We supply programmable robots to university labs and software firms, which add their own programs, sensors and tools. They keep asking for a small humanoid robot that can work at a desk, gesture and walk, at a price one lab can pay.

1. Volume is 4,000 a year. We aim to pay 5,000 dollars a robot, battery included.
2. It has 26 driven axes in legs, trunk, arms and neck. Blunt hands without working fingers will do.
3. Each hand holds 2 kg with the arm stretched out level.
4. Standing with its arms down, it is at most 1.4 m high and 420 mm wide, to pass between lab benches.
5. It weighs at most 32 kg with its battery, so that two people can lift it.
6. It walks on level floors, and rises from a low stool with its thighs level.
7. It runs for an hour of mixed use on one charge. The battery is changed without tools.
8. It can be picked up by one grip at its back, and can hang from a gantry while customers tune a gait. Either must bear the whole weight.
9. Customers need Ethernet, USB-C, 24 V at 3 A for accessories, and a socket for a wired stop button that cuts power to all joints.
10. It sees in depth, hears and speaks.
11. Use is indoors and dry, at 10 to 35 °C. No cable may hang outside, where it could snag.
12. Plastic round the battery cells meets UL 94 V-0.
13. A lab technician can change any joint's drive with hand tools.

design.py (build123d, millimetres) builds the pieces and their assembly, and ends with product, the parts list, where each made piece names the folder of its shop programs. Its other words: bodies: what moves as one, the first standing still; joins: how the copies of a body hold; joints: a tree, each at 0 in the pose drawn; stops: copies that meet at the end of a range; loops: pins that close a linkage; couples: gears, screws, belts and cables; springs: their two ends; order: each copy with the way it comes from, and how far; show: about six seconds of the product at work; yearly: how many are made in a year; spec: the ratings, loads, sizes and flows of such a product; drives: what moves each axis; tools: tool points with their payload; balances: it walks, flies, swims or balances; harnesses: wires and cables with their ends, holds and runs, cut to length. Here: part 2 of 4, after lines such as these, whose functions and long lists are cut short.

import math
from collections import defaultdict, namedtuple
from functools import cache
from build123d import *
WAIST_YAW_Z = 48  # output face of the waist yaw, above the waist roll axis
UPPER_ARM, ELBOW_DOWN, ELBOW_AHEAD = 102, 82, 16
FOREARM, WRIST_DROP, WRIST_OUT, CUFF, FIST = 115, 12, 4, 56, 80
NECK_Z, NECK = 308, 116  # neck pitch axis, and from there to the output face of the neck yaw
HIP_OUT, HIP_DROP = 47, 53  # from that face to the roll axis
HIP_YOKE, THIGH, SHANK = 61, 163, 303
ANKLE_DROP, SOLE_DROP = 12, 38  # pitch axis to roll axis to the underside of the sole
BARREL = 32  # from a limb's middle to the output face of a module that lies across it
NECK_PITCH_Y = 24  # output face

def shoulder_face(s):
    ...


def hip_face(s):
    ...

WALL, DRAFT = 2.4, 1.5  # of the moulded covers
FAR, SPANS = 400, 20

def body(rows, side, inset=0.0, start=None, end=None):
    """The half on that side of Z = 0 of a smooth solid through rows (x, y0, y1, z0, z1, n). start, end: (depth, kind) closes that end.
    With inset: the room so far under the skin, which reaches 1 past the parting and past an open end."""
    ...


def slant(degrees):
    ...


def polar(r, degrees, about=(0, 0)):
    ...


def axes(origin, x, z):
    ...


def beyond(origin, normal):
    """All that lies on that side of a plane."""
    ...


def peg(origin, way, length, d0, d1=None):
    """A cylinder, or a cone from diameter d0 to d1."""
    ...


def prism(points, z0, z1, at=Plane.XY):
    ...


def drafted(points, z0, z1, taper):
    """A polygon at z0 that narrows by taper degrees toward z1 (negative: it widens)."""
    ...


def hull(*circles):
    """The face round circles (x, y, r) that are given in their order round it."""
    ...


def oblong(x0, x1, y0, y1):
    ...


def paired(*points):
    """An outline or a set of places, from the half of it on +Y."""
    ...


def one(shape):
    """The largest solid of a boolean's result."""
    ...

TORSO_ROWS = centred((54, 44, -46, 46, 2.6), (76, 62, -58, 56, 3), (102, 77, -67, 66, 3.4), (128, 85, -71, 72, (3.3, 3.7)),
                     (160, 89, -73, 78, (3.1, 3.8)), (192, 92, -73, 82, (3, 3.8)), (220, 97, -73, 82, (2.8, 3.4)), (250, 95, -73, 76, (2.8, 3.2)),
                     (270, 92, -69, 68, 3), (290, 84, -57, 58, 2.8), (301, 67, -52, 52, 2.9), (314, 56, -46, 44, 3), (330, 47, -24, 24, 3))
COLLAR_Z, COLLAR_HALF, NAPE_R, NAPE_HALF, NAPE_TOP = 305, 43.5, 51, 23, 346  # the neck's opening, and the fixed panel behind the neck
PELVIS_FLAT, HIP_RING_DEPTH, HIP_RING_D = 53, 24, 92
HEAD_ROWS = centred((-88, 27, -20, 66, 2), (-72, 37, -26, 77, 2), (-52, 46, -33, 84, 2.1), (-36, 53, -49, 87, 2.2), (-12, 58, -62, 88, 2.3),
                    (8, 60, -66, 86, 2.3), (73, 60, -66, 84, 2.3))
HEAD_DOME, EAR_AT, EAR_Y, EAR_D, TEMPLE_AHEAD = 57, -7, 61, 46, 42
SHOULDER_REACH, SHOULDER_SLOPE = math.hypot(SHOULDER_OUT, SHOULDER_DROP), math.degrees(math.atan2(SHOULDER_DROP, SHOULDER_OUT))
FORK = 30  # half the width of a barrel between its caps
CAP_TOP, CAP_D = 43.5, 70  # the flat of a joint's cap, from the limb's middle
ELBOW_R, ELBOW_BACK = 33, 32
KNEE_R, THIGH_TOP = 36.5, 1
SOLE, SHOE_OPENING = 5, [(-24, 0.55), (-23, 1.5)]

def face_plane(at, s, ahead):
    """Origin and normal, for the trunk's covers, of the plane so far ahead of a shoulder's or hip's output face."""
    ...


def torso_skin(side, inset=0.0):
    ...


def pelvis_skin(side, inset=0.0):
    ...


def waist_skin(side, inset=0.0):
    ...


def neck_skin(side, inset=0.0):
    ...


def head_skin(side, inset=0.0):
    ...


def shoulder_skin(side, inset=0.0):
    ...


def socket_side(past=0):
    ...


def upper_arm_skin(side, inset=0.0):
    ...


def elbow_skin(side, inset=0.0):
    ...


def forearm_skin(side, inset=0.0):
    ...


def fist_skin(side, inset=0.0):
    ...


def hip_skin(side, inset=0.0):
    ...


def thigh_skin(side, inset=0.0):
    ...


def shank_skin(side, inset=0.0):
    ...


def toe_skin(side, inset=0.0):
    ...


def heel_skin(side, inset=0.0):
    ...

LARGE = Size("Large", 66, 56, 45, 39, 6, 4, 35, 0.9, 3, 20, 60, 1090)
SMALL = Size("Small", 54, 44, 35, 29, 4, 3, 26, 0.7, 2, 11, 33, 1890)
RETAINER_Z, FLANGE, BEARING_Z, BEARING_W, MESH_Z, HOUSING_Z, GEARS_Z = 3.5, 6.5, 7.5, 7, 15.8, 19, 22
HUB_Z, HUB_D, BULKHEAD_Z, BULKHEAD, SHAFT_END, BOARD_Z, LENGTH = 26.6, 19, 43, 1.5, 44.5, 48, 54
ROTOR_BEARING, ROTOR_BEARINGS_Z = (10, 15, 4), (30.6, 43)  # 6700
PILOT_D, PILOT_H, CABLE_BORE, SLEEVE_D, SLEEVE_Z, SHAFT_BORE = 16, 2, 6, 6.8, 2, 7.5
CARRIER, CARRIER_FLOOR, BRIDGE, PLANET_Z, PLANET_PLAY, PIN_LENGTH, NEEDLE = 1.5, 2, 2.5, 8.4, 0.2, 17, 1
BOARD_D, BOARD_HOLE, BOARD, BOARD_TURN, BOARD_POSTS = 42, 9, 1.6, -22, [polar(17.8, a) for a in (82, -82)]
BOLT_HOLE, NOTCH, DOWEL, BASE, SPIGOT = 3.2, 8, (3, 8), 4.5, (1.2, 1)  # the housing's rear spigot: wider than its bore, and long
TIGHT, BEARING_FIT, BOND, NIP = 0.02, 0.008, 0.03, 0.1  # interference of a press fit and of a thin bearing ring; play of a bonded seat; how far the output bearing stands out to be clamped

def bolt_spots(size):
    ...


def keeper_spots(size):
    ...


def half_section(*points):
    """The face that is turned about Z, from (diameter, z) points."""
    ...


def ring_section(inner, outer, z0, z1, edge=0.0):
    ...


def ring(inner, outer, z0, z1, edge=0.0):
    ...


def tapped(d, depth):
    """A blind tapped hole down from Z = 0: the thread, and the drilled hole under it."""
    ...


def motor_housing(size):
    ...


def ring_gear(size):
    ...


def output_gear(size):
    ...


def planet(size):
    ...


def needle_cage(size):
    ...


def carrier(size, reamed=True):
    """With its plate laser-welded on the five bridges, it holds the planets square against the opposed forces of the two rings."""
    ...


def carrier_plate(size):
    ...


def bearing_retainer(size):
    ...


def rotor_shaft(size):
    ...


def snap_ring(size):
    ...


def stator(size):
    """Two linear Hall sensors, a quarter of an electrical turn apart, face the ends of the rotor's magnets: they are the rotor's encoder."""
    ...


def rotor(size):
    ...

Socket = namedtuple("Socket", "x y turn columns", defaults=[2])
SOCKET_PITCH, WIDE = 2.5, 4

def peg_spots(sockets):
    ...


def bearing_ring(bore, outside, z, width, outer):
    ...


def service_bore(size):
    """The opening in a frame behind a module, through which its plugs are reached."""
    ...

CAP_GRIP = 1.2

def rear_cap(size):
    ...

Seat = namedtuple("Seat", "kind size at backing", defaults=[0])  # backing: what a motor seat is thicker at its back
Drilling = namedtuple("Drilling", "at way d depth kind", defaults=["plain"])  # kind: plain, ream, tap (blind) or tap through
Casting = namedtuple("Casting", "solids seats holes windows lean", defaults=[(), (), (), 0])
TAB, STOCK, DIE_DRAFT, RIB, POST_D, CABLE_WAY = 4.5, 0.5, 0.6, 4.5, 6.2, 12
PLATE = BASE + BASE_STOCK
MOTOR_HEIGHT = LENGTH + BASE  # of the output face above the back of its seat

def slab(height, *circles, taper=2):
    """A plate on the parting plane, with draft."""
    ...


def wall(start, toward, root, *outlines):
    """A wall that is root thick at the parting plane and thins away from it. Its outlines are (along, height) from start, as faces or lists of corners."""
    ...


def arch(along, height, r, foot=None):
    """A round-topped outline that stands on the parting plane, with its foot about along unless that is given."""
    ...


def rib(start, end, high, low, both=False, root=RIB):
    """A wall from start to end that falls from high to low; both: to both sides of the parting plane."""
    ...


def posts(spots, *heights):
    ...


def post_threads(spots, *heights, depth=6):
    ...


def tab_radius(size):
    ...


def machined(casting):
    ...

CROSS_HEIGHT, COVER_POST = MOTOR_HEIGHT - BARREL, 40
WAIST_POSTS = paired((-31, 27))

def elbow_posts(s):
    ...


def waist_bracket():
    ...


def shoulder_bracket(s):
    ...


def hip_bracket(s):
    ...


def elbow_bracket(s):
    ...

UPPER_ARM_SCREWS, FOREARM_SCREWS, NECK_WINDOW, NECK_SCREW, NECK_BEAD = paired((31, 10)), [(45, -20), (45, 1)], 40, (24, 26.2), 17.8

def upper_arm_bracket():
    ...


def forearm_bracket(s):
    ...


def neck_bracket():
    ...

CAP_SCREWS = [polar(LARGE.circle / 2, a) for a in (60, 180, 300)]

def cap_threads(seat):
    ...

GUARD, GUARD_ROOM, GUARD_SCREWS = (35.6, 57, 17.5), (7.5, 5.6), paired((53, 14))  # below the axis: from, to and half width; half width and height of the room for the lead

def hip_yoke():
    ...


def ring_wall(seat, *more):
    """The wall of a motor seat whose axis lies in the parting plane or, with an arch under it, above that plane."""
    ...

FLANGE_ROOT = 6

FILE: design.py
def web(points):
    """A plate that lies in the parting plane."""
    return [drafted(points, 0, s * 2.5, 3) for s in (1, -1)]


def flange(start, end, first, last):
    """A wall across the parting plane; first, last: its (bottom, top) at the two ends."""
    length = math.dist(start, end)
    return wall(start, end, FLANGE_ROOT, [*((0.02 * abs(z), z) for z in (first[0], 0, first[1])), *((length - 0.02 * abs(z), z) for z in (last[1], 0, last[0]))])


# The whole lower leg hangs on the knee's seat: it is thicker than the others, and its neck runs on into the beam
KNEE_BACKING, KNEE_NECK = 3, [(-20, 22), (-49.5, 19), (-50, 0), (-49.5, -7), (-20, -8)]  # along the thigh and forward, from the knee


@cache
def thigh_frame(s):
    """An I-beam between the hip yaw module, whose output looks up, and the knee module."""
    seats = [Seat("motor", LARGE, axes((0, 0, 0), (0, 0, 1), (-1, 0, 0))), Seat("motor", LARGE, axes((THIGH, s * BARREL, 0), (-2, 0, 1), (0, s, 0)), KNEE_BACKING)]
    inner, outer, top, foot = s * (PLATE / 2 - CROSS_HEIGHT), s * 29.8, MOTOR_HEIGHT - 2, THIGH - LARGE.d / 2 - 4.5
    solids = [ring_wall(seats[0]), ring_wall(seats[1], [(s * x, z) for x, z in KNEE_NECK]),
              flange((top, -outer - s), (top + 30, inner), (-9, 12), (-14, 28)), flange((top + 27, inner), (THIGH - 28, inner), (-14.5, 29), (-9, 19)),
              flange((top, outer), (foot + 1, s * 21.5), (-12, 26), (-9, 25)), flange((foot, inner), (foot, s * 24), (-8, 16), (-8, 22)),
              *web([(top + 14, -s * 27.5), (foot, inner), (foot, s * 23), (top + 14, s * 29)])]
    return Casting(solids, seats)


ANKLE_MOTORS, ANKLE_FACE = (108, 180), 31  # below the knee; output faces from the shank's middle
CRANK, CRANK_RISE, STUD, STUD_THREAD, HEEL_HALF = 26, 4, 5, 5, 30  # crank and heel lever, ball centre over its seat, its thread, half the heel shaft
CROSS, CHEEK, CHEEK_R, ANKLE_PIN, BUSH = 22, 6, 10.5, 8, (10, 4.5, 15, 1)  # bush PAF 08055: outside, length, flange, its thickness
CHEEK_AT = CROSS / 2 + BUSH[3] + 0.15 + CHEEK / 2
SHANK_POSTS = [(58, 12), (232, 12), (144, -26), (232, -12)]  # below the knee, and how high


@cache
def shank_frame(s):
    upper, lower = ANKLE_MOTORS
    knee = Seat("output", LARGE, axes((0, s * BARREL, 0), (1, 0, 0), (0, s, 0)))
    motors = [Seat("motor", SMALL, axes((upper, -s * ANKLE_FACE, 0), (-1, 0, 1), (0, -s, 0))),
              Seat("motor", SMALL, axes((lower, s * ANKLE_FACE, 0), (-1, 0, 2), (0, s, 0)))]
    tab, back, gap = s * (BARREL + (TAB - STOCK) / 2), s * (MOTOR_HEIGHT - ANKLE_FACE - PLATE / 2), SMALL.d / 2 + 4.5
    solids = [wall((0, tab), (1, tab), TAB + STOCK, hull((0, 0, tab_radius(LARGE)), (42, 3, 18))), flange((38, tab), (upper - 26, back), (-14, 19), (-17, 26)),
              ring_wall(motors[0], paired((-40, 0), (-39.5, 16), (39.5, 16), (40, 0))), ring_wall(motors[1], paired((-42, 0), (-41.5, 16), (41.5, 16), (42, 0))),
              *web([(42, tab), (upper - gap, back), (upper - gap, -s * 16), (52, -s * 8)]),
              flange(((upper + lower) / 2, back), ((upper + lower) / 2, -back), (-22, 24), (-22, 24)),
              flange((lower + gap, -back), (lower + gap, s * 23), (-15, 20), (-13, 20)),
              *(flange((lower + gap, y), (262, math.copysign(CHEEK_AT, y)), (-12.5, 19), (-10, 10)) for y in (-back, s * 21)),
              *web([(lower + gap, -back), (261, -s * CHEEK_AT), (SHANK - 26, -s * CHEEK_AT), (SHANK - 26, s * CHEEK_AT), (261, s * CHEEK_AT), (lower + gap, s * 21)]),
              *(wall((SHANK, y), (FAR, y), CHEEK, hull((0, 0, CHEEK_R), (-42, 0, CHEEK_R + 0.5))) for y in (CHEEK_AT, -CHEEK_AT))]
    solids += [post for x, z in SHANK_POSTS for post in posts([(x, 0)], z)]
    holes = [*cap_threads(knee), *(hole for x, z in SHANK_POSTS for hole in post_threads([(x, 0)], z)),
             Drilling((SHANK, CHEEK_AT + CHEEK / 2, 0), (0, -1, 0), BUSH[0], 2 * CHEEK_AT + CHEEK + 1, "ream")]
    return Casting(solids, [knee, *motors], holes)


CRANK_ARM = math.hypot(CRANK, CRANK_RISE)


@cache
def ankle_crank():
    return Casting([slab(TAB + STOCK, (0, 0, tab_radius(SMALL) - 1), (CRANK_ARM, 0, 6)), slab(STUD_THREAD + STOCK, (CRANK_ARM, 0, 5))],
                   [Seat("output", SMALL, Pos(0, 0, STOCK) * Rot(0, 0, -120))], [Drilling((CRANK_ARM, 0, STUD_THREAD + STOCK), (0, 0, -1), 5, STUD_THREAD + 1, "tap through")])


ROLL_HEIGHT, HEEL_D, FOOT_PLATE = SOLE_DROP - SOLE, 9, 6
HEEL_HEIGHT = ROLL_HEIGHT + ANKLE_DROP + CRANK_RISE
SHOE_SCREWS, TOE = paired((-48, 12), (70, 14)), (92, 26)  # the toe's corners: centre and radius


@cache
def foot_plate():
    root = CHEEK + 2 * ROLL_HEIGHT * slant(DIE_DRAFT) - 0.1
    solids = [slab(FOOT_PLATE, (-29, 0, 29), *((TOE[0], y, TOE[1]) for y in (6, -6))), *(wall((x, 0), (x, 1), root, arch(0, ROLL_HEIGHT, 8.5)) for x in (CHEEK_AT, -CHEEK_AT)),
              *(wall((-CRANK, y), (0, y), 5, arch(0, HEEL_HEIGHT, 8.5)) for y in (5.5, -5.5)), rib((CHEEK_AT, 0), (100, 0), 24, 11, root=FLANGE_ROOT),
              *(rib((-34, y), (96, y), 14, 10, root=RIB) for y in (24.5, -24.5))]
    holes = [Drilling((CHEEK_AT + CHEEK / 2, 0, ROLL_HEIGHT), (-1, 0, 0), BUSH[0], 2 * CHEEK_AT + CHEEK + 18, "ream"),
             Drilling((-CRANK, 7.5, HEEL_HEIGHT), (0, -1, 0), HEEL_D, 16, "ream"), *(Drilling((*s, 0), (0, 0, 1), 3.2, FOOT_PLATE + 1) for s in SHOE_SCREWS)]
    return Casting(solids, holes=holes)


TRAY = axes((0, 0, 0), (0, 0, 1), (-1, 0, 0))  # frames of the trunk: X up, Y left, Z backward
PELVIS_WEB, HUB_POSTS, HUB_POST = BARREL + TAB, [(-46, 0), (-98, 0)], 74


def on_tray(at, ahead=0):
    return (Pos(ahead, 0, 0) * TRAY).inverse() * at


@cache
def pelvis_frame():
    hips = [Seat("motor", LARGE, on_tray(hip_face(s) * axes((0, 0, 0), (-1, 0, 0), (0, s, 0)), PELVIS_WEB)) for s in (1, -1)]
    waist = Seat("output", LARGE, axes((0, 0, TAB), (-1, 0, 0), (0, 0, -1)))
    solids = [slab(3.1, (0, 0, 24), (-38, 35, 6), (-100, 10, 6), (-100, -10, 6), (-38, -35, 6)), slab(TAB + STOCK, (0, 0, 23), (-44, 24, 3), (-44, -24, 3)),
              *map(ring_wall, hips), rib((-46, 29.5), (-46, -29.5), 66, 66, root=FLANGE_ROOT), rib((-95, 7), (-95, -7), 42, 42, root=4), *posts(HUB_POSTS, HUB_POST)]
    return Casting(solids, [waist, *hips], [*post_threads(HUB_POSTS, 0, HUB_POST), Drilling((-60, 0, 0), (0, 0, 1), 16, 5)])


BAY_HALF, BAY_DEPTH, BAY_ROOF, BRIDGE_Z = 60, 42, 203.5, 277.5
BATTERY_Z, BATTERY = 162, (74, 62)  # its middle; high and deep
BOARD_SPOTS, BAY_POSTS, EYE_POSTS = paired((105, 45), (BAY_ROOF, 45)), paired((119, 57)), paired((291, 69))
FAN_POSTS, PORT_POSTS, IMU_POSTS = paired((225, 5), (249, 5)), paired((261, 9)), paired((212, 10))
BOARD_POST, FAN_POST, PORT_POST, EYE_POST, IMU_POST = 45, 54, 42, 12, 8
HANDLE_AT, STAY, STAY_ENDS, STAY_HOLES, STAY_LEAN = (260, 57), (8, 10), (-82, 14), (-57, -77), 3  # a foot's screw; the stay's section, and its ends and screws from there
STAY_POSTS = paired(*(polar(x, -STAY_LEAN, HANDLE_AT) for x in STAY_HOLES))
SHOULDER_WALL = paired((-39, 0), (-38.2, 36), (0, 33), (20, 18), (38.5, 18), (39, 0))  # upward from the axis: it stands on the bay's roof with its whole width
# A ramp lifts the battery's nose to its socket and carries it there; the waist module's cap slides in under the ramp's tip
REST, RAMP_TIP = BATTERY_Z - BATTERY[0] / 2 + 1, (113, -6)
BAY_RAMP = [(105, -BAY_HALF), (REST, -BAY_HALF), (REST, -38), (RAMP_TIP[0] + 2, RAMP_TIP[1]), RAMP_TIP, (RAMP_TIP[0], -31), (105, -36)]


@cache
def torso_frame():
    waist = Seat("motor", LARGE, axes((WAIST_YAW_Z, 0, 0), (0, 0, 1), (-1, 0, 0)))
    shoulders = [Seat("motor", LARGE, on_tray(shoulder_face(s) * axes((0, 0, 0), (-1, 0, 0), (0, s, 0)))) for s in (1, -1)]
    neck = Seat("motor", SMALL, axes((NECK_Z, NECK_PITCH_Y, 0), (-1, 0, 1), (0, 1, 0)))
    floor, neck_y = WAIST_YAW_Z + MOTOR_HEIGHT - PLATE / 2, NECK_PITCH_Y - MOTOR_HEIGHT + PLATE / 2
    solids = [ring_wall(waist, paired((-BAY_HALF - 1, 0), (-BAY_HALF, BAY_DEPTH - 1), (BAY_HALF, BAY_DEPTH - 1), (BAY_HALF + 1, 0))),
              *(rib((floor - 2, y), (BAY_ROOF + 1.5, y), BAY_DEPTH, BAY_DEPTH, True, FLANGE_ROOT) for y in (BAY_HALF + 1, -BAY_HALF - 1)),
              rib((BAY_ROOF, BAY_HALF + 1), (BAY_ROOF, -BAY_HALF - 1), BAY_DEPTH - 1, BAY_DEPTH - 1, True, FLANGE_ROOT),
              *(ring_wall(seat, [(s * x, z) for x, z in SHOULDER_WALL]) for seat, s in zip(shoulders, (1, -1))), *web(BAY_RAMP),
              rib((BRIDGE_Z - 0.7, 27), (BRIDGE_Z - 0.7, -33.5), 19, 19, True, FLANGE_ROOT),
              ring_wall(neck), rib((BRIDGE_Z - 1, neck_y), (NECK_Z - 12, neck_y), 21, 21, True, 5.2),
              *web(oblong(BAY_ROOF, BRIDGE_Z, -14.5, 14.5)), *posts(BOARD_SPOTS, BOARD_POST, -BOARD_POST), *posts(BAY_POSTS, BOARD_POST, -BOARD_POST),
              *posts(FAN_POSTS, FAN_POST), *posts(FAN_POSTS[1:3], -BOARD_POST), *posts(PORT_POSTS, PORT_POST), *posts(IMU_POSTS, -IMU_POST), *posts(STAY_POSTS, BOARD_POST)]
    holes = [*post_threads(BOARD_SPOTS + BAY_POSTS, BOARD_POST, -BOARD_POST), *post_threads(FAN_POSTS, FAN_POST), *post_threads(STAY_POSTS, BOARD_POST, depth=7),
             *post_threads(FAN_POSTS[1:3], -BOARD_POST), *post_threads(PORT_POSTS, PORT_POST), *post_threads(IMU_POSTS, -IMU_POST),
             *(Drilling((BATTERY_Z + dz, -BAY_HALF - 4, 0), (0, 1, 0), 3.4, 7) for dz in (14, -14))]
    window = (axes((BATTERY_Z, BAY_HALF + 5, 0), (1, 0, 0), (0, 1, 0)), BATTERY[0] + 0.4, BATTERY[1] + 0.4, 6, 8)
    return Casting(solids, [waist, *shoulders, neck], holes, [window])


def shoulder_ring():
    """The shoulder pitch module's bearing retainer, with a lug for the lifting eye and for a screw of the back cover."""
    d, bore, foot = LARGE.d, LARGE.bore - 4, -BEARING_Z - 4
    eye = (shoulder_face(1) * axes((0, 0, 0), (0, 0, -1), (0, 1, 0))).inverse() * Pos(0, *EYE_POSTS[0][::-1])
    seat = (eye * Pos(0, 0, POST_D / 2)).position
    lug = drafted(oblong(-48, -29, -EYE_POST, EYE_POST), foot, -RETAINER_Z, 0.7).cut(peg((0, 0, foot), (0, 0, 1), 4, d + 0.6, d + 0.3), beyond(seat, eye.z_axis.direction))
    band = Solid.revolve(half_section((bore + 0.4, -RETAINER_Z), (d - 0.2, -RETAINER_Z), (d, -BEARING_Z), (bore, -BEARING_Z)), 360, Axis.Z)
    holes = [*(Drilling((y, x, -RETAINER_Z), (0, 0, -1), BOLT_HOLE, 5) for x, y in bolt_spots(LARGE) + keeper_spots(LARGE)), Drilling(tuple(seat), tuple(-eye.z_axis.direction), 4, 6.5, "tap"),
             *(Drilling((eye.position.X, s * EYE_POST, eye.position.Z), (0, -s, 0), 3, 6, "tap") for s in (1, -1))]
    return Casting([band, one(lug)], holes=holes)


CAMERA_X, CAMERA_Z, FACE_SCREWS = 48, 10, paired((32, 10))


@cache
def head_frame():
    solids = [slab(TAB + STOCK, (0, 0, tab_radius(SMALL)), (CAMERA_X - 3, 17, 2), (CAMERA_X - 3, -17, 2)), rib((CAMERA_X - 2, 20), (CAMERA_X - 2, -20), 38, 38, root=4),
              *(rib((CAMERA_X - 2, y), (18, y), 26, TAB + 1) for y in (16, -16))]
    holes = [*(Drilling((CAMERA_X, y, z + STOCK), (-1, 0, 0), 3, 5, "tap through") for z, y in FACE_SCREWS),
             *(Drilling((CAMERA_X, y, CAMERA_Z + 8 + STOCK), (-1, 0, 0), 3.4, 5) for y in (10.5, -10.5)), Drilling((CAMERA_X, 0, CAMERA_Z + 3), (-1, 0, 0), 13, 5)]
    return Casting(solids, [Seat("output", SMALL, Pos(0, 0, STOCK))], holes)


CUFF_POSTS, CUFF_FLOOR, FIST_SCREWS, BLADE = paired((0, 14)), 48, [(20, 0), (38, 0)], 6


@cache
def hand_bracket():
    solids = [slab(TAB + STOCK, (0, 0, tab_radius(SMALL) + 1)), wall((0, 0), (0, 1), BLADE, arch(0, CUFF + 38, 7)),
              rib((0, 14), (0, -14), 40, 40, root=3), *posts(CUFF_POSTS, CUFF_FLOOR + STOCK)]
    holes = [*post_threads(CUFF_POSTS, CUFF_FLOOR + STOCK), *(Drilling((2, y, CUFF + x + STOCK), (-1, 0, 0), 3.2, 5) for x, y in FIST_SCREWS)]
    return Casting(solids, [Seat("blind output", SMALL, Pos(0, 0, STOCK) * Rot(0, 0, 90))], holes)


HANDLE_BAR, HANDLE_D, HANDLE_FOOT = (18, 45), 8, (7, 10)  # the bar from the foot's screw; the foot: wide, and high under that screw


@cache
def handle_foot():
    half, high = HANDLE_FOOT[0] / 2, HANDLE_FOOT[1]
    outlines = [[(*c, 2) for c in oblong(-3, 12, 2, high - 2)], [(6.5, 4, 2), (11, 4, 2), (*HANDLE_BAR, 6.5)]]
    return Casting([slab(z, *circles, taper=1) for circles in outlines for z in (half, -half)],
                   holes=[Drilling((*HANDLE_BAR, half), (0, 0, -1), HANDLE_D + 0.1, 2 * half + 1), Drilling((0, high, 0), (0, -1, 0), BOLT_HOLE, high + 1)])


@cache
def make_handle_stay():
    """Carries a foot of the handle on the torso frame, through a slot of the back cover."""
    with BuildPart() as p:
        with BuildSketch(Plane.YZ.offset(STAY_ENDS[0])), Locations((0, STAY[1] / 2)):
            Rectangle(*STAY)
        extrude(amount=STAY_ENDS[1] - STAY_ENDS[0])
        Hole(1.5, STAY[1] + 1)
        with Locations(*((x, 0) for x in STAY_HOLES)):
            Hole(BOLT_HOLE / 2, STAY[1] + 1)
    return p.part


# ---------------------------------------------------------------- moulded covers
# A screw comes from the half on side `head`, whose boss ends at height `joint`. It cuts into a boss of the other half that begins at `grip`,
# or, without one, goes into the frame. Notches are open to the parting; windows, pockets and grooves are formed from outside.
Fixing = namedtuple("Fixing", "x y head joint d length grip floor", defaults=[None, 1.6])
Cover = namedtuple("Cover", "skin side fixings notches windows ribs pockets grooves", defaults=[()] * 6)
GROOVE_DEPTH, SEAM = 0.6, 1
WELL = {2.2: 4.8, 2.9: 6.1, 3: 6.1}


def pin(x, y, z, side, d):
    """A round core from z outward, with draft."""
    return peg((x, y, z), (0, 0, side), 120, d, d + 240 * slant(0.7))


def well(f):
    """The room for a screw's head and its driver, and the hole in its floor."""
    outline = [(0, -1), (f.d + 0.3, -1), (f.d + 0.3, f.floor), (WELL[f.d], f.floor), (WELL[f.d] + 240 * slant(0.7), f.floor + 120), (0, f.floor + 120)]
    return Solid.revolve(half_section(*((d, f.head * z) for d, z in outline)), 360, Axis.Z).moved(Pos(f.x, f.y, f.joint))


def through(x, y, side, d, near=0):
    return peg((x, y, side * near), (0, 0, side), 120, d)


def opening(points, side, near):
    """A window of that outline, in a wall that lies beyond near."""
    return drafted(points, side * near, side * 100, -0.7)

def grown(points, by):
    (x0, x1), (y0, y1) = ((min(v), max(v)) for v in zip(*points))
    return [(x + by * (2 * x - x0 - x1) / (x1 - x0), y + by * (2 * y - y0 - y1) / (y1 - y0)) for x, y in points]


def saddle(at, d, side, width=22):
    """A rib whose hollow grips a module's housing. at: on its axis, with X along it."""
    blade = drafted(oblong(-0.55, 0.55, -width / 2, width / 2), side * 0.4 * d, side * 80, -0.55)
    return one(blade.cut(peg((-5, 0, 0), (1, 0, 0), 10, d))).moved(at)


def sunk(cover, wall):
    """What stands inward round wells and pockets, with that wall."""
    side = cover.side
    return [*(pin(f.x, f.y, f.joint + side * f.floor * (1 - wall / WALL), side, WELL[f.d] + 1.1 * wall) for f in cover.fixings if f.head == side),
            *(drafted(grown(points, 0.8 * wall), side * (floor - 0.8 * wall), side * 120, -3) for points, floor in cover.pockets)]


def pilots(cover):
    """The holes that the other half's screws cut into."""
    return [peg((f.x, f.y, f.grip - cover.side), (0, 0, cover.side), f.length - f.floor - abs(f.grip - f.joint) + 1.7, 0.8 * f.d)
            for f in cover.fixings if f.head != cover.side and f.grip is not None]


def moulded(cover):
    skin, side = cover.skin, cover.side
    heads, tips = [f for f in cover.fixings if f.head == side], [f for f in cover.fixings if f.head != side and f.grip is not None]
    inward = [*sunk(cover, WALL), *(pin(f.x, f.y, f.grip, side, 1.9 * f.d) for f in tips), *cover.ribs]
    openings = [*cover.windows, *(drafted(points, side * floor, side * 120, -3) for points, floor in cover.pockets), *(well(f) for f in heads), *pilots(cover)]
    with BuildPart() as p:
        add(skin(side))
        add(one(skin(side, WALL).cut(*inward)) if inward else skin(side, WALL), mode=Mode.SUBTRACT)
        for hollows in (*cover.notches, openings):
            if hollows:
                add(hollows, mode=Mode.SUBTRACT)
        for groove in cover.grooves:
            add(groove.cut(skin(side, GROOVE_DEPTH)), mode=Mode.SUBTRACT)
        for f in (f for f in heads if f.joint * side < 0):  # a boss that reaches past the parting
            boss = one(pin(f.x, f.y, f.joint, side, WELL[f.d] + 1.1 * WALL).cut(beyond((0, 0, 0), (0, 0, side))))
            add(boss.cut(well(f)))
    return p.part


def mirrored(part):
    with BuildPart() as p:
        mirror(part, Plane.XZ)
    return p.part


def ring_groove(x, y, side, d):
    return one(through(x, y, side, d + SEAM).cut(through(x, y, side, d - SEAM)))


def line_groove(points, side):
    """A seam along points that follow one another across the cover."""
    return prism([*((x + SEAM / 2, y) for x, y in points), *((x - SEAM / 2, y) for x, y in points[::-1])], -side, 120 * side)


TORSO_FIXINGS = [*(Fixing(*s, -1, 30, 2.9, 9.5, 30) for s in paired((292, 49))), *(Fixing(*s, -1, -EYE_POST, 3, 6) for s in EYE_POSTS),
                 *(Fixing(*s, side, side * BOARD_POST, 3, 6) for s in BAY_POSTS for side in (1, -1))]
DOOR = (BATTERY_Z - 40, BATTERY_Z + 43, 38)  # bottom, top, half depth
VENT, VENT_X, VENT_SCREWS, VENT_FLOOR = paired((221, 18), (255, 39), (269, 35)), 67.5, paired((262, 29)), 1.4
VENT_SLOTS = (226, 3.6, 7, 16, 2.5)  # lowest row, pitch, rows, its half width, and how much wider each next one is
SHOULDER_SLOTS = [(z - 4.8 * k, y + dy * k) for z, y, dy in ((281, 65, 1), (248, 73, 1.4)) for k in range(5)]
BACK_HOLES = [(227, 64, 3.5, 60), (90, 29, 3.5, 56), (224, 29, 3.5, 63), (70, 17, 3.5, 48), (70, 25, 5, 46), (291, 36, 2.5, 48), (280, 38, 2.5, 56)]  # z, y, diameter, from
PORTS = {"Ethernet": (284, -13.5, 18, 17), "USB": (292, 12.5, 6.8, 12.8), "outlets": (280.5, 12.5, 12, 13.4), "stop": (290, 0.3, 5.4, 7), "5 V": (282, 0.3, 5.4, 7)}  # z, y, high, wide
# The USB-C socket lies under the skin, so its window passes the plug's grip of 12.35 x 6.5


def torso_cover(side, **features):
    bottom, top, depth = DOOR
    doorway = prism([(bottom - 0.9, -side), (bottom - 0.4, side * (depth + 0.4)), (top + 0.4, side * (depth + 0.4)), (top + 0.9, -side)], 66, 120, Plane.XZ)
    eyes = [peg((x + POST_D / 2 - 0.5, y, 0), (1, 0, 0), 20, 9) for x, y in EYE_POSTS]
    return Cover(torso_skin, side, TORSO_FIXINGS, [doorway, *eyes], **features)


def chest_cover():
    return torso_cover(1, windows=[opening(oblong(x, x + 1.8, -13, 13), 1, 70) for x in range(228, 246, 4)],  # speaker slots
                       grooves=[line_groove([(214, -70), (192, -44), (186, 0), (192, 44), (214, 70)], 1)])


def back_cover():
    low, pitch, rows, half, step = VENT_SLOTS
    slots = [opening([(z - 0.4, s * (y - 4)), (z + 1.4, s * (y - 4)), (z + 2.6, s * (y + 4)), (z + 0.8, s * (y + 4))], -1, 30) for z, y in SHOULDER_SLOTS for s in (1, -1)]
    ports = [opening(oblong(z - high / 2, z + high / 2, -y - wide / 2, -y + wide / 2), -1, 48) for z, y, high, wide in PORTS.values()]
    holes = [through(z, s * y, -1, d, near) for z, y, d, near in BACK_HOLES for s in (1, -1)]
    slots += [opening(oblong(HANDLE_AT[0] - 9, HANDLE_AT[0] + 16, y - 4.2, y + 4.2), -1, 48) for y in (HANDLE_AT[1], -HANDLE_AT[1])]
    return torso_cover(-1, windows=[*slots, *ports, *holes, opening(paired((low - 1, half), (low + rows * pitch - 1, half + rows * step - 1)), -1, 60),
                                    *(through(*s, -1, 1.8, VENT_X - 6.5) for s in VENT_SCREWS)],
                       ribs=[pin(*s, 6 - VENT_X, -1, 4.4) for s in VENT_SCREWS],
                       pockets=[(grown(VENT, 0.4), VENT_X)],
                       grooves=[ring_groove(285, y, -1, 8) for y in (29, -27)])


def vent_slots():
    low, pitch, rows, half, step = VENT_SLOTS
    return [oblong(low + k * pitch, low + k * pitch + 1.8, j * (half + k * step) / 2 + 0.8, (j + 1) * (half + k * step) / 2 - 0.8) for k in range(rows) for j in range(-2, 2)]


@cache
def make_vent_panel():
    with BuildPart() as p:
        with BuildSketch():
            Polygon(*VENT[::-1], align=None)
        extrude(amount=WALL, taper=2)
        add([drafted(slot, -1, WALL + 1, -2) for slot in vent_slots()], mode=Mode.SUBTRACT)
        with Locations(*((*s, WALL) for s in VENT_SCREWS)):
            CounterBoreHole(1.25, WELL[2.2] / 2, WALL - VENT_FLOOR, WALL + 1)
    return p.part


PELVIS_FIXINGS = [*(Fixing(*s, -1, 38, 2.9, 9.5, 38) for s in paired((-28, 43), (-124, 0))), *(Fixing(*s, 1, PELVIS_WEB, 3, 6) for s in HUB_POSTS)]
PELVIS_RIM, PELVIS_EAR = -17, 35


def pelvis_cover(side):
    fork = prism([(PELVIS_RIM, -side), (PELVIS_RIM + 1, side * PELVIS_EAR), (60, side * PELVIS_EAR), (61, -side)], -90, 90, Plane.XZ)
    hips = [peg(*face_plane(hip_face(s), s, -HIP_RING_DEPTH - 10), 20, LARGE.d + 0.1) for s in (1, -1)]
    return Cover(pelvis_skin, side, PELVIS_FIXINGS, [fork, *hips],
                 grooves=[ring_groove(-1, 0, side, 40), line_groove([(-13, -39), (-22, -22), (-26, -8), (-26, 8), (-22, 22), (-13, 39)], side)])


def post_fixings(spots):
    """Both halves of a cover are screwed to the ends of a cross bracket's posts."""
    return [Fixing(*s, head, z - CROSS_HEIGHT, 3, 6) for s in spots for head, z in ((-1, 0), (1, COVER_POST))]


def waist_cover(side):
    return Cover(waist_skin, side, post_fixings([(-x, y) for x, y in WAIST_POSTS]), windows=[through(0, 0, 1, LARGE.d + 2)] if side > 0 else ())


def neck_cover(side):
    return Cover(neck_skin, side, [*(Fixing(*s, -1, 0, 2.2, 9.5, 0) for s in paired((69, 31))), Fixing(NECK_SCREW[0], -NECK_SCREW[1], 1, NECK_BEAD + 0.1, 3, 6)],
                 ribs=[saddle(Pos(x, 0), SMALL.d, side) for x in (70, 78)],
                 windows=[opening(oblong(-9, NAPE_TOP - NECK_Z + 1.5, -NAPE_HALF - 0.8, NAPE_HALF + 0.8), -1, 20)] if side < 0 else ())


HEAD_FIXINGS = [*(Fixing(*s, 1, 0, 2.2, 9.5, 0) for s in paired((-22, 33.5), (36, 28))), *(Fixing(*s, 1, CAMERA_X - 0.34, 3, 6) for s in FACE_SCREWS)]
VISOR, VISOR_WALL = [(-52, 0, 17), (-22, 22, 17), (28, 22, 19), (28, -22, 19), (-22, -22, 17)], 1.8  # circles that it is drawn round


def head_cover(side):
    throat = [peg((-90, 0, 0), (1, 0, 0), 60, 98, 74)]
    if side > 0:
        return Cover(head_skin, 1, HEAD_FIXINGS, throat, [opening(oblong(CAMERA_Z - 26, CAMERA_Z + 15, -35, 35), 1, 63)])
    crown = [(16, -58), (19, -50), (30, -42), (37, 0), (30, 42), (19, 50), (16, 58)]  # the crown's seam is a groove in one shell
    edge = tab_radius(SMALL)  # a stepped rib bears on the head frame when the head is pressed down or knocked from behind
    rest = one(drafted(oblong(0.9, 22, -0.9, 0.9), 6 - edge, -80, -0.55).cut(drafted(oblong(-5, TAB + 0.15, -5, 5), -edge - 0.2, 0, -0.6)))
    return Cover(head_skin, -1, HEAD_FIXINGS, throat, ribs=[rest], pockets=[(paired((-35, 10), (-24, 8)), 49)], grooves=[line_groove(crown, -1)])


def visor_skin(inset):
    return body(HEAD_ROWS, 1, inset - VISOR_WALL, end=(HEAD_DOME, "dome")).moved(Pos(0, 0, 0.1))


@cache
def make_visor():
    with BuildPart() as p:
        add(visor_skin(0))
        add(slab(70, *VISOR, taper=1).moved(Pos(0, 0, 30)), mode=Mode.INTERSECT)
        add(visor_skin(VISOR_WALL), mode=Mode.SUBTRACT)
    return p.part


def dish_section(d, top, high, inset=0.0):
    """A shallow cone with a flat top, on Z = 0."""
    return half_section((0, -bool(inset)), (d - 2.4 * inset, -bool(inset)), (d - 0.2 - 2.4 * inset, 1.6 - inset / 2), (top - inset, high - inset), (0, high - inset))


EAR, ELBOW_DISC = (EAR_D, 30, 7), (44, 1.2)


@cache
def make_ear_disc():
    with BuildPart() as p:
        revolve(dish_section(*EAR), Axis.Z)
        revolve(dish_section(*EAR, 1.8), Axis.Z, mode=Mode.SUBTRACT)
    return p.part


@cache
def make_elbow_disc():
    with BuildPart() as p:
        with BuildSketch():
            Circle(ELBOW_DISC[0] / 2)
        extrude(amount=ELBOW_DISC[1], taper=4)
    return p.part


def beside(outline):
    """Both sides of a barrel past its width, inside an outline in X and Z."""
    across = Solid.extrude(outline.moved(Pos(0, 0, -60)), (0, 0, 120)).moved(Plane.XZ.location)
    return across.cut(prism([(FORK, 0), (FORK + 1, 80), (-FORK - 1, 80), (-FORK, 0), (-FORK - 1, -80), (FORK + 1, -80)], -FAR, FAR, Plane.YZ)).solids()


def barrel_mouths(x):
    return [peg((x, s * 20, 0), (0, s, 0), 20, LARGE.d + 2.4) for s in (1, -1)]


def barrel_saddles(x, side):
    return [saddle(Pos(x, y) * Rot(0, 0, 90), LARGE.d, side) for y in (10, -10)]


def barrel_keys(x, side):
    """Saddles with a tooth that stands in one of the housing's flutes."""
    return [*barrel_saddles(x, side), *(drafted(oblong(x - 1.4, x + 1.4, y - 0.5, y + 0.5), side * (LARGE.d / 2 - 1.6), side * 80, -0.55) for y in (10, -10))]


def shoulder_cover(side):
    x = SHOULDER_REACH
    swept = hull((x, 0, 36), (x + 24, 40, 36), (x + 40, 0, 30)) if side > 0 else hull((x, 2, 38), (x + 40, 0, 30), (x + 0.6, -40, 38))
    return Cover(shoulder_skin, side, [Fixing(x + 37.3, y, 1, 0, 2.2, 6.5, 0) for y in (-16, 0, 16)], [*beside(swept), *barrel_mouths(x), *[socket_side()] * (side > 0)],
                 ribs=[*barrel_keys(x, side), *(drafted(oblong(x + 37.3, x + 42, y - 1.9, y + 1.9), 0, -30, -0.6) for y in (-16, 0, 16) if side < 0)])


def upper_arm_cover(side):
    fork = [drafted(oblong(-60, 38.5, -60, 60), -side, side * (FORK + 2), 0.7), peg((0, 0, -side), (0, 0, side), FORK + 3, 87, 86.2)]
    fixings = [*(Fixing(*s, -1, 0, 2.2, 9.5, 0) for s in paired((62, 31))), *(Fixing(*s, 1, BARREL + TAB + 0.38, 3, 6) for s in UPPER_ARM_SCREWS)]
    return Cover(upper_arm_skin, side, fixings, fork, ribs=[saddle(Pos(x, 0), SMALL.d, side) for x in (60, 80)])


def elbow_cover(side):
    return Cover(elbow_skin, side, post_fixings([(ELBOW_DOWN + x, ELBOW_AHEAD - y) for x, y in elbow_posts(1)]))


def forearm_cover(side):
    high, tab = FORK + 1.6 - WRIST_OUT if side > 0 else 40, BARREL - WRIST_OUT
    clear = [peg((0, 0, -side), (0, 0, side), high + 1, 2 * ELBOW_R + 3.4, 2 * ELBOW_R + 2.4),
             drafted([(0, 0), (32, 7), (58, 12.5), (64, 60), (-60, 60), (-60, -60), (31, -60)], -side, side * high, 0.7)]
    return Cover(forearm_skin, side, [Fixing(*s, -1, tab - STOCK - 0.5, 2.2, 13, tab + TAB + 0.5, 2.6) for s in FOREARM_SCREWS], clear)


def fist_cover(side):
    half = BLADE / 2 - (CUFF + 28) * slant(DIE_DRAFT) + 0.1
    return Cover(fist_skin, side, [Fixing(*s, -1, -half, 2.9, 13, half) for s in FIST_SCREWS])


def cuff_section(inset=0.0):
    return half_section((0, -bool(inset)), (62 - 2 * inset, -bool(inset)), (60 - 2 * inset, 24), (55 - 2 * inset, CUFF - 6),
                        (47 - inset, CUFF - 0.3 - inset), (0, CUFF - 0.3 - inset))


def cuff_skin(side, inset=0.0):
    skin = Solid.revolve(cuff_section(inset), 360, Axis.Z)
    return skin.fillet(6 - inset, [e for e in skin.edges().filter_by(GeomType.CIRCLE) if e.center().Z > 1])


def wrist_cuff():
    return Cover(cuff_skin, 1, [Fixing(*s, 1, CUFF_FLOOR, 3, 6) for s in CUFF_POSTS], windows=[opening(oblong(-BLADE / 2, BLADE / 2, -8.3, 8.3), 1, 45)])


def hip_cover(side):
    fixings = [*(Fixing(HIP_DROP + 37.2, y, 1, 0, 2.2, 6.5, 0) for y in (17, -17)), Fixing(-35.8, 0, 1, 0, 2.2, 6.5, 0)]
    return Cover(hip_skin, side, fixings, barrel_mouths(HIP_DROP), ribs=barrel_keys(HIP_DROP, side),
                 grooves=[through(42, y, 1, 8) for y in (16, -16)] if side > 0 else ())


def thigh_cover(side):
    notches = [*beside(hull((THIGH, 0, KNEE_R + (0.8 if side > 0 else 4)))), *barrel_mouths(THIGH)]
    notches.append(prism([(THIGH_TOP + 1, -1), (THIGH_TOP, 25), (-3, 30.5), (-20, 36), (-76, 60), (-99, 61), (-100, -1)] if side > 0 else [(8, 1), (10, -16), (26, -16), (34, 1)], -70, 70, Plane.XZ))
    return Cover(thigh_skin, side, [Fixing(*s, -1, 0, 2.9, 9.5, 0) for s in paired((44, 40), (97, 33))], notches,
                 ribs=[saddle(Pos(30, 0), LARGE.d, side), *barrel_saddles(THIGH, side)])


def shank_cover(side):
    fixings = [Fixing(x, 0, side, z, 3, 6) for x, z in SHANK_POSTS if z * side > 0]
    if side > 0:
        return Cover(shank_skin, 1, fixings, [peg((0, -60, 0), (0, 1, 0), 120, 2 * KNEE_R + 2.4)])
    return Cover(shank_skin, -1, fixings, windows=[opening([(194, s * 52), (214, s * 24), (292, s * 19), (292, s * 52)], -1, -2) for s in (1, -1)])  # the rods come out here


def shoe_cover(end):
    return Cover(toe_skin if end > 0 else heel_skin, 1, [Fixing(x, y, -1, 1.6, 2.9, 13, FOOT_PLATE) for x, y in SHOE_SCREWS if x * end > 0])


CAP_RIM = FORK + 1.5 - BARREL  # in the frame of the output face


def cap_skin(side, inset=0.0):
    high = CAP_TOP - BARREL - CAP_RIM - inset + bool(inset)
    skin = peg((0, 0, CAP_RIM - bool(inset)), (0, 0, 1), high, CAP_D - 2 * inset, CAP_D - 2 * inset - 2 * high * slant(4))
    return skin.fillet(5 - inset, [skin.edges().sort_by(Axis.Z)[-1]])


def output_cap():
    way = prism([(-25, -2), (-24.5, TAB + 1), (-4, TAB + 1), (-3, TAB + 4.3), (3, TAB + 4.3), (4, TAB + 1), (24.5, TAB + 1), (25, -2)], 21, 40, Plane.YZ)
    return Cover(cap_skin, 1, [Fixing(x, y, 1, TAB + 0.1 * (x > 0), 3, 6, floor=2) for x, y in CAP_SCREWS], [way])


@cache
def make_hip_guard():
    """Covers the lead on the front of the hip yoke, from the hip cap to the yoke's window."""
    (top, foot, half), (room, roof) = GUARD, GUARD_ROOM
    with BuildPart() as p:
        add([drafted(oblong(top + 4, foot, -half, half), 0, WALL, DRAFT), drafted(oblong(top, foot - 2, -room - WALL, room + WALL), 0, roof + WALL, DRAFT)])
        add(drafted(oblong(top - 5, foot - 2 - WALL, -room, room), -1, roof, DRAFT), mode=Mode.SUBTRACT)
        with Locations(*GUARD_SCREWS):
            Hole(BOLT_HOLE / 2, WALL + 1)
    return p.part


@cache
def make_end_cap():
    """Closes the rear of a large module: its spigot is held in the seat's bore by silicone that peels off"""
    d, tip, roof = service_bore(LARGE) - 0.1, CROSS_HEIGHT - BARREL - CAP_GRIP, CAP_TOP - BARREL - 1
    with BuildPart() as p:
        add(moulded(Cover(cap_skin, 1)))
        revolve(half_section((d - 0.6, tip), (d, tip + 0.3), (d, tip + 2), (d + 0.6, roof), (d - 2.8, roof), (d - 2.2, tip)), Axis.Z)
    return p.part


# ---------------------------------------------------------------- battery: it slides in from the left. Z is outward, X up.
BATTERY_FRAME = axes((0, 0, BATTERY_Z), (0, 0, 1), (0, 1, 0))
CASE_WALL, CASE_FLOOR, CASE_MOUTH, CONTACTS = 2, -46, 72, (18, 8)
# Two catches slide under the door's finger pockets. A spring parts them, and their barbs stand behind the wall of the bay until they are pinched.
POCKET, POCKET_FLOOR, RIDGE = (9, 33, 11), 78.5, (14, 16.4, 84)  # from, to and half width; the finger ridge: from, to and top
CATCH_HALF, CATCH_TRAVEL, CATCH_PLAY, TONGUE, BARB, BARB_Z, RAMP = 8, 1.6, 0.25, 1.4, 1.3, BAY_HALF - 2.3, 7
GUIDES, GUIDE, GUIDE_WALL = (12, -12), [(8.3, 0.5), (8.4, -7), (12.5, -11), (14.5, -11), (24, 0.5)], 1.6  # fins on the nose that steer it onto the socket
CATCH_SPRING = (0.4, 4, 12, 15.5)  # wire, outside, fitted and free length
CATCH_TOP = POCKET_FLOOR - 0.8 * WALL - CATCH_PLAY
SPRING_Z = (CASE_MOUTH + CATCH_TOP) / 2


def case_body(z, inset=0.0, taper=0.6):
    x, y = (v / 2 - 6 for v in BATTERY)
    return slab(z - CASE_MOUTH, *((*c, 6 - inset) for c in oblong(-x, x, -y, y)), taper=taper).moved(Pos(0, 0, CASE_MOUTH))


def tongue_slots():
    half, end = CATCH_HALF + CATCH_PLAY, BARB_Z - RAMP - 1
    return prism([(-half, end), (half, end), (half + 0.25, CASE_MOUTH + 1), (-half - 0.25, CASE_MOUTH + 1)], -BATTERY[0] / 2 - 3, BATTERY[0] / 2 + 3, Plane.YZ)


@cache
def make_battery_catch():
    """Drawn on its side: Y is the battery's Z."""
    seat, edge, foot, under, (near, far, top) = CATCH_SPRING[2] / 2, BATTERY[0] / 2, CASE_MOUTH + 0.05, CATCH_TOP - 2, RIDGE
    profile = [(seat, foot), (seat + 2, foot), (seat + 2, under), (edge - 7, under), (edge - 7, foot), (edge - 5, foot), (edge - 5, under), (edge - TONGUE, under),
               (edge - TONGUE, BARB_Z - RAMP), (edge - 0.5, BARB_Z - RAMP), (edge + BARB, BARB_Z - 1), (edge + BARB, BARB_Z), (edge, BARB_Z),
               (edge, CATCH_TOP), (far, CATCH_TOP), (far, top), (near, top), (near, CATCH_TOP), (seat, CATCH_TOP)]
    with BuildPart() as p:
        add([drafted(profile, 0, s * CATCH_HALF, 0.6) for s in (1, -1)])
        add(peg((seat + 1, SPRING_Z, 0), (-1, 0, 0), 4, 3.1, 2.7))
    return p.part


@cache
def make_battery_case():
    with BuildPart() as p:
        add(case_body(CASE_FLOOR))
        add([case_body(CASE_FLOOR + WALL, CASE_WALL, 0.55), tongue_slots()], mode=Mode.SUBTRACT)
        with BuildSketch(Plane.XY.offset(CASE_FLOOR)):
            Rectangle(CONTACTS[0] + 0.6, CONTACTS[1] + 0.6)
        extrude(amount=WALL, taper=-2, mode=Mode.SUBTRACT)
        add([wall((x, 0), (x, s), GUIDE_WALL, GUIDE).moved(Pos(0, 0, CASE_FLOOR)) for x in GUIDES for s in (1, -1)])
    return p.part


@cache
def door_skin(side, inset=0.0):
    """The flank of the torso, lofted through the same sections but parted across them."""
    rows = [(x - BATTERY_Z, z0, z1, -half, half, n if isinstance(n, float) else sum(n) / 2) for x, _, half, z0, z1, n in TORSO_ROWS[2:7]]
    return body(rows, 1, inset)


def door_blank():
    (near, far, half), slot = POCKET, CATCH_HALF + CATCH_PLAY
    rim = one(case_body(110, 0.2, -0.55).cut(case_body(110, 1.6, 0.55)))
    return Cover(door_skin, 1, pockets=[(oblong(s * near, s * far, -half, half), POCKET_FLOOR) for s in (1, -1)],
                 windows=[opening(oblong(s * (RIDGE[0] - CATCH_TRAVEL), s * RIDGE[1], -slot, slot), 1, CATCH_TOP) for s in (1, -1)],
                 ribs=[one(rim.intersect(beyond((0, s * (half + 5), CASE_MOUTH), (0, s, slant(0.6))))) for s in (1, -1)])


def door_outline():
    return drafted(oblong(DOOR[0] - BATTERY_Z, DOOR[1] - BATTERY_Z, -DOOR[2], DOOR[2]), CASE_MOUTH - 1, 120, 0.7)


@cache
def make_battery_door():
    with BuildPart() as p:
        add(moulded(door_blank()))
        add(door_outline(), mode=Mode.INTERSECT)
    return p.part


# ---------------------------------------------------------------- ankle and foot
ROD_D, ROD_THREAD, ROD_END, ROD_GRIP, BALL = 8, 5, 27, 9, 9  # the ball joints have a shorter stud than the catalogue's, and are made to order
ROD_NECK = 14  # the threaded length at each end
CROSS_END = 7  # of the block, past each pin
SOLE_OUTLINE = [(-27, 0, 36), (90, 0, 39)]


def rod_span(k):
    """From ball to ball."""
    return math.hypot(SHANK - ANKLE_MOTORS[k], ANKLE_FACE + STUD_THREAD - HEEL_HALF)


def rod_length(k):
    return round(rod_span(k) - 2 * (ROD_END - ROD_GRIP))


def rod_end_outline():
    """From the end face to the body, as (diameter, length) points."""
    return [(ROD_THREAD - 1, 0), (ROD_THREAD, 0.5), (ROD_THREAD, ROD_NECK), (ROD_D, ROD_NECK + ROD_D - ROD_THREAD)]


def ankle_rod(k):
    end, length = rod_end_outline(), rod_length(k)
    with BuildPart() as p:
        revolve(half_section((0, 0), *end, *((d, length - z) for d, z in end[::-1]), (0, length)), Axis.Z)
    return p.part


def pin_length():
    return round(2 * CHEEK_AT + CHEEK)


@cache
def make_ankle_cross():
    with BuildPart() as p:
        with BuildSketch(Plane.XY.offset(CROSS_END)):
            RectangleRounded(CROSS, CROSS, 2)
        extrude(amount=-ANKLE_DROP - 2 * CROSS_END)
        with Locations(Plane.XZ.location, Pos(0, 0, -ANKLE_DROP) * Plane.YZ.location):
            Hole(ANKLE_PIN / 2 - TIGHT / 2, CROSS)
    return p.part


@cache
def make_heel_shaft():
    with BuildPart() as p:
        revolve(ring_section(0, HEEL_D + 0.04, -HEEL_HALF, HEEL_HALF, 0.4), Axis.Z)
        with Locations(Pos(0, 0, HEEL_HALF), Pos(0, 0, -HEEL_HALF) * Rot(180, 0, 0)):
            add(tapped(5, 7), mode=Mode.SUBTRACT)
    return p.part


@cache
def make_ankle_bush():
    outside, length, flange, thick = BUSH
    with BuildPart() as p:
        revolve(half_section((ANKLE_PIN + 0.04, -thick), (flange, -thick), (flange, 0), (outside + TIGHT, 0), (outside + TIGHT, length), (ANKLE_PIN + 0.04, length)), Axis.Z)
    return p.part


@cache
def make_ball_stud():
    with BuildPart() as p:
        Sphere(BALL / 2)
        revolve(half_section((0, 0), (4.5, 0), (4.5, 1 - STUD), (7, 1 - STUD), (7, -STUD), (5, -STUD), (5, -STUD - STUD_THREAD), (0, -STUD - STUD_THREAD)), Axis.Z)
        split(bisect_by=Plane.XY.offset(3), keep=Keep.BOTTOM)
        with BuildSketch():
            RegularPolygon(1.5, 6, major_radius=False)
        extrude(amount=BALL / 2, mode=Mode.SUBTRACT)
    return p.part


@cache
def make_rod_end():
    with BuildPart() as p:
        revolve(ring_section(0, 15, -2.2, 2.8, 0.6), Axis.Z)
        add([peg((6, 0, 0), (1, 0, 0), 6, 4.2, 7.5), peg((12, 0, 0), (1, 0, 0), ROD_END - 12, 7.5)])
        Sphere(BALL / 2 + 0.03, mode=Mode.SUBTRACT)
        add(peg((ROD_END, 0, 0), (-1, 0, 0), ROD_GRIP + 3, ROD_THREAD), mode=Mode.SUBTRACT)
    return p.part


@cache
def make_lock_nut():
    with BuildPart() as p:
        with BuildSketch():
            RegularPolygon(4, 6, major_radius=False)
            Circle(ROD_THREAD / 2, mode=Mode.SUBTRACT)
        extrude(amount=2.5)
    return p.part


@cache
def make_sole():
    with BuildPart() as p:
        extrude(hull(*SOLE_OUTLINE), SOLE, (0, 0, -1))
        with Locations(*SHOE_SCREWS):
            Hole(4, SOLE + 1)
    return p.part


# ---------------------------------------------------------------- boards and bought units of the trunk and head
HANDLE_HALF = HANDLE_AT[1] + HANDLE_FOOT[0] / 2
POWER_AT, POWER_SIZE, PORT_AT, PORT_SIZE, HUB_AT, HUB_SIZE = 154, (108, 100), 277, (42, 47), -78, (74, 34)  # height of the middle; high and wide
FAN, FAN_AT = (30, 7), paired((237, 17))


def about(middle, spots):
    return [(x - middle, y) for x, y in spots]


@cache
def plain_board(size, holes):
    with BuildPart() as p:
        with BuildSketch():
            Rectangle(*size)
            for x, y, d in holes:
                with Locations((x, y)):
                    Circle(d / 2, mode=Mode.SUBTRACT)
        extrude(amount=BOARD)
    return p.part


# The outlet lead carries 24 V and the stop line, so both its plugs are of a width that no chain has
OUTLET_COLUMNS = 3
POWER_SOCKETS = {"J2": Socket(53, 36, 0), "J3": Socket(53, -36, 0), "J4": Socket(53, -24, 0), "J5": Socket(-53, -4, 180, WIDE), "J6": Socket(53, -14, 0, OUTLET_COLUMNS)}
PORT_SOCKETS, BATTERY_PINS = {"J6": Socket(-20, -17.5, 180, OUTLET_COLUMNS)}, [(11.6, -16, 2.7), (4.4, -16, 2.7)]  # XT60
HUB_SOCKETS = {"J1": Socket(22, 16, 90, WIDE), "J2": Socket(-30, 16, 90, WIDE), "J3": Socket(-30, -16, -90, WIDE)}
TRUNK_PINS, HUB_PINS = [(-25, 15.6, 2.7), (-25, 8.4, 2.7)], [(23.2, -1.5, 2.7), (16, -1.5, 2.7)]  # XT60 at both ends of the legs' supply


def board_holes(middle, screws, sockets, pins=()):
    return (*((*s, 3.2) for s in about(middle, screws)), *((*s, 1.7) for s in peg_spots(sockets)), *pins)


def port_point(name, dx=0.0, dy=0.0):
    return PORTS[name][0] - PORT_AT + dx, PORTS[name][1] + dy


PORT_PINS = [*((*port_point("Ethernet", *s), 3.45) for s in paired((-1.75, 5.715))), *((*port_point("outlets", *s), 2.7) for s in paired((-2.5, 3.2), (2.5, 3.2)))]  # RJ45, XT30


def eared_box(plate, holes, box):
    """A unit in a case of size box, on a plate 2 thick with holes for M3."""
    with BuildPart() as p:
        with BuildSketch():
            RectangleRounded(*plate, 3)
            with Locations(*holes):
                Circle(1.7, mode=Mode.SUBTRACT)
        extrude(amount=2)
        with BuildSketch():
            RectangleRounded(*box[:2], 2)
        extrude(amount=box[2])
    return p.part


@cache
def make_computer():
    with BuildPart() as p:
        add(eared_box((107, 98), about(POWER_AT, BOARD_SPOTS), (76, 76, 20)))
        with Locations((0, 0, 20)), GridLocations(0, 6, 1, 12):
            Box(90, 4, 12, mode=Mode.SUBTRACT)
    return p.part


@cache
def make_fan():
    side, thick = FAN
    with BuildPart() as p:
        with BuildSketch():
            RectangleRounded(side, side, 3)
            Circle(side / 2 - 1, mode=Mode.SUBTRACT)
            Circle(7)
            with PolarLocations(10.5, 7):
                Rectangle(8.4, 1.2, rotation=20)
            with GridLocations(24, 24, 2, 2):
                Circle(1.6, mode=Mode.SUBTRACT)
        extrude(amount=thick)
    return p.part


@cache
def make_battery_cell_pack():
    with BuildPart() as p:
        with BuildSketch(Plane.XY.offset(CASE_FLOOR + WALL)):
            RectangleRounded(BATTERY[0] - 6.6, BATTERY[1] - 6.6, 5)
        extrude(amount=CASE_MOUTH - CASE_FLOOR - WALL)
        with BuildSketch(Plane.XY.offset(CASE_FLOOR + WALL)):
            Rectangle(*CONTACTS)
        extrude(amount=-WALL - 7)
    return p.part

@cache
def make_battery_socket():
    with BuildPart() as p:
        with BuildSketch(Plane.XY.offset(2 - BAY_HALF)):
            RectangleRounded(36, 16, 2)
            with Locations((14, 0), (-14, 0)):
                Circle(1.5, mode=Mode.SUBTRACT)
        extrude(amount=BAY_HALF + CASE_FLOOR - 3)
        with BuildSketch(Plane.XY.offset(CASE_FLOOR)):
            Rectangle(CONTACTS[0] + 0.1, CONTACTS[1] + 0.1)
        extrude(amount=-7, mode=Mode.SUBTRACT)
        chamfer(p.faces().sort_by(Axis.Z)[-1].inner_wires().sort_by(SortBy.LENGTH)[-1].edges(), 0.8)
    return p.part


CAMERA_SCREWS, EYE_STEM = paired((8, 10.5)), 5.4


@cache
def make_stereo_camera():
    with BuildPart() as p:
        with BuildSketch():
            RectangleRounded(24, 60, 4)
        extrude(amount=12)
        with BuildSketch(), Locations((0, 23), (0, -23)):
            Circle(6.5)
        extrude(amount=28)
        with Locations(*CAMERA_SCREWS):
            Hole(1.5, 8)
    return p.part


@cache
def make_lifting_eye():
    with BuildPart() as p:
        revolve(half_section((0, -EYE_STEM), (4, -EYE_STEM), (4, 0), (8, 0), (7, 9), (0, 9)), Axis.Z)
        with Locations(Pos(0, 0, 15) * Rot(90, 0, 0)):
            Torus(7, 1.6)
    return p.part


# ---------------------------------------------------------------- the pieces of each family
@cache
def make_large_housing():
    return motor_housing(LARGE)


@cache
def make_large_ring_gear():
    return ring_gear(LARGE)


@cache
def make_large_output_gear():
    return output_gear(LARGE)


@cache
def make_large_planet():
    return planet(LARGE)


@cache
def make_large_carrier():
    return carrier(LARGE)


@cache
def make_large_carrier_plate():
    return carrier_plate(LARGE)


@cache
def make_large_bearing_retainer():
    return bearing_retainer(LARGE)


@cache
def make_large_rear_cap():
    return rear_cap(LARGE)


@cache
def make_large_stator():
    return stator(LARGE)


@cache
def make_large_rotor():
    return rotor(LARGE)


@cache
def make_large_output_bearing_inner():
    return bearing_ring(LARGE.hub, LARGE.bore, -BEARING_Z - BEARING_W, BEARING_W, False)


@cache
def make_large_output_bearing_outer():
    return bearing_ring(LARGE.hub, LARGE.bore, -BEARING_Z - BEARING_W, BEARING_W, True)


@cache
def make_large_snap_ring():
    return snap_ring(LARGE)


@cache
def make_small_housing():
    return motor_housing(SMALL)


@cache
def make_small_ring_gear():
    return ring_gear(SMALL)


@cache
def make_small_output_gear():
    return output_gear(SMALL)


@cache
def make_small_planet():
    return planet(SMALL)


@cache
def make_small_carrier():
    return carrier(SMALL)


@cache
def make_small_carrier_plate():
    return carrier_plate(SMALL)


@cache
def make_small_bearing_retainer():
    return bearing_retainer(SMALL)


@cache
def make_small_rear_cap():
    return rear_cap(SMALL)


@cache
def make_small_stator():
    return stator(SMALL)


@cache
def make_small_rotor():
    return rotor(SMALL)


@cache
def make_small_output_bearing_inner():
    return bearing_ring(SMALL.hub, SMALL.bore, -BEARING_Z - BEARING_W, BEARING_W, False)


@cache
def make_small_output_bearing_outer():
    return bearing_ring(SMALL.hub, SMALL.bore, -BEARING_Z - BEARING_W, BEARING_W, True)


@cache
def make_small_snap_ring():
    return snap_ring(SMALL)


@cache
def make_rotor_bearing_inner():
    return bearing_ring(*ROTOR_BEARING[:2], 0, ROTOR_BEARING[2], False)


@cache
def make_rotor_bearing_outer():
    return bearing_ring(*ROTOR_BEARING[:2], 0, ROTOR_BEARING[2], True)


@cache
def make_planet_pin():
    return ring(0, LARGE.pin, 0, PIN_LENGTH, 0.2)


@cache
def make_small_planet_pin():
    return ring(0, SMALL.pin, 0, PIN_LENGTH, 0.2)


@cache
def make_rotor_shaft():
    return rotor_shaft(LARGE)


@cache
def make_small_rotor_shaft():
    return rotor_shaft(SMALL)


@cache
def make_output_dowel():
    return ring(DOWEL[0] - 1.2, DOWEL[0] + 0.04, 0, DOWEL[1], 0.2)


@cache
def make_needle_cage():
    return needle_cage(LARGE)


@cache
def make_small_needle_cage():
    return needle_cage(SMALL)


@cache
def make_output_encoder_magnet():
    return ring(SLEEVE_D + 0.08, 11, 0.5 - BOARD_Z, 2 - BOARD_Z)


@cache
def make_torso_frame():
    return machined(torso_frame())


@cache
def make_shoulder_ring():
    return machined(shoulder_ring())


@cache
def make_pelvis_frame():
    return machined(pelvis_frame())


@cache
def make_waist_bracket():
    return machined(waist_bracket())


@cache
def make_neck_bracket():
    return machined(neck_bracket())


@cache
def make_head_frame():
    return machined(head_frame())


@cache
def make_upper_arm_bracket():
    return machined(upper_arm_bracket())


@cache
def make_hand_bracket():
    return machined(hand_bracket())


@cache
def make_hip_yoke():
    return machined(hip_yoke())


@cache
def make_ankle_crank():
    return machined(ankle_crank())


@cache
def make_foot_plate():
    return machined(foot_plate())


@cache
def make_handle_foot():
    return machined(handle_foot())


@cache
def make_left_shoulder_bracket():
    return machined(shoulder_bracket(1))


@cache
def make_left_elbow_bracket():
    return machined(elbow_bracket(1))


@cache
def make_left_forearm_bracket():
    return machined(forearm_bracket(1))


@cache
def make_left_hip_bracket():
    return machined(hip_bracket(1))


@cache
def make_left_thigh_frame():
    return machined(thigh_frame(1))


@cache
def make_left_shank_frame():
    return machined(shank_frame(1))


@cache
def make_right_shoulder_bracket():
    return machined(shoulder_bracket(-1))


@cache
def make_right_elbow_bracket():
    return machined(elbow_bracket(-1))


@cache
def make_right_forearm_bracket():
    return machined(forearm_bracket(-1))


@cache
def make_right_hip_bracket():
    return machined(hip_bracket(-1))


@cache
def make_right_thigh_frame():
    return machined(thigh_frame(-1))


@cache
def make_right_shank_frame():
    return machined(shank_frame(-1))


@cache
def make_chest_cover():
    return moulded(chest_cover())


@cache
def make_back_cover():
    return moulded(back_cover())


@cache
def make_pelvis_front_cover():
    return moulded(pelvis_cover(1))


@cache
def make_pelvis_rear_cover():
    return moulded(pelvis_cover(-1))


@cache
def make_waist_front_cover():
    return moulded(waist_cover(1))


@cache
def make_waist_rear_cover():
    return moulded(waist_cover(-1))


@cache
def make_neck_front_cover():
    return moulded(neck_cover(1))


@cache
def make_neck_rear_cover():
    return moulded(neck_cover(-1))
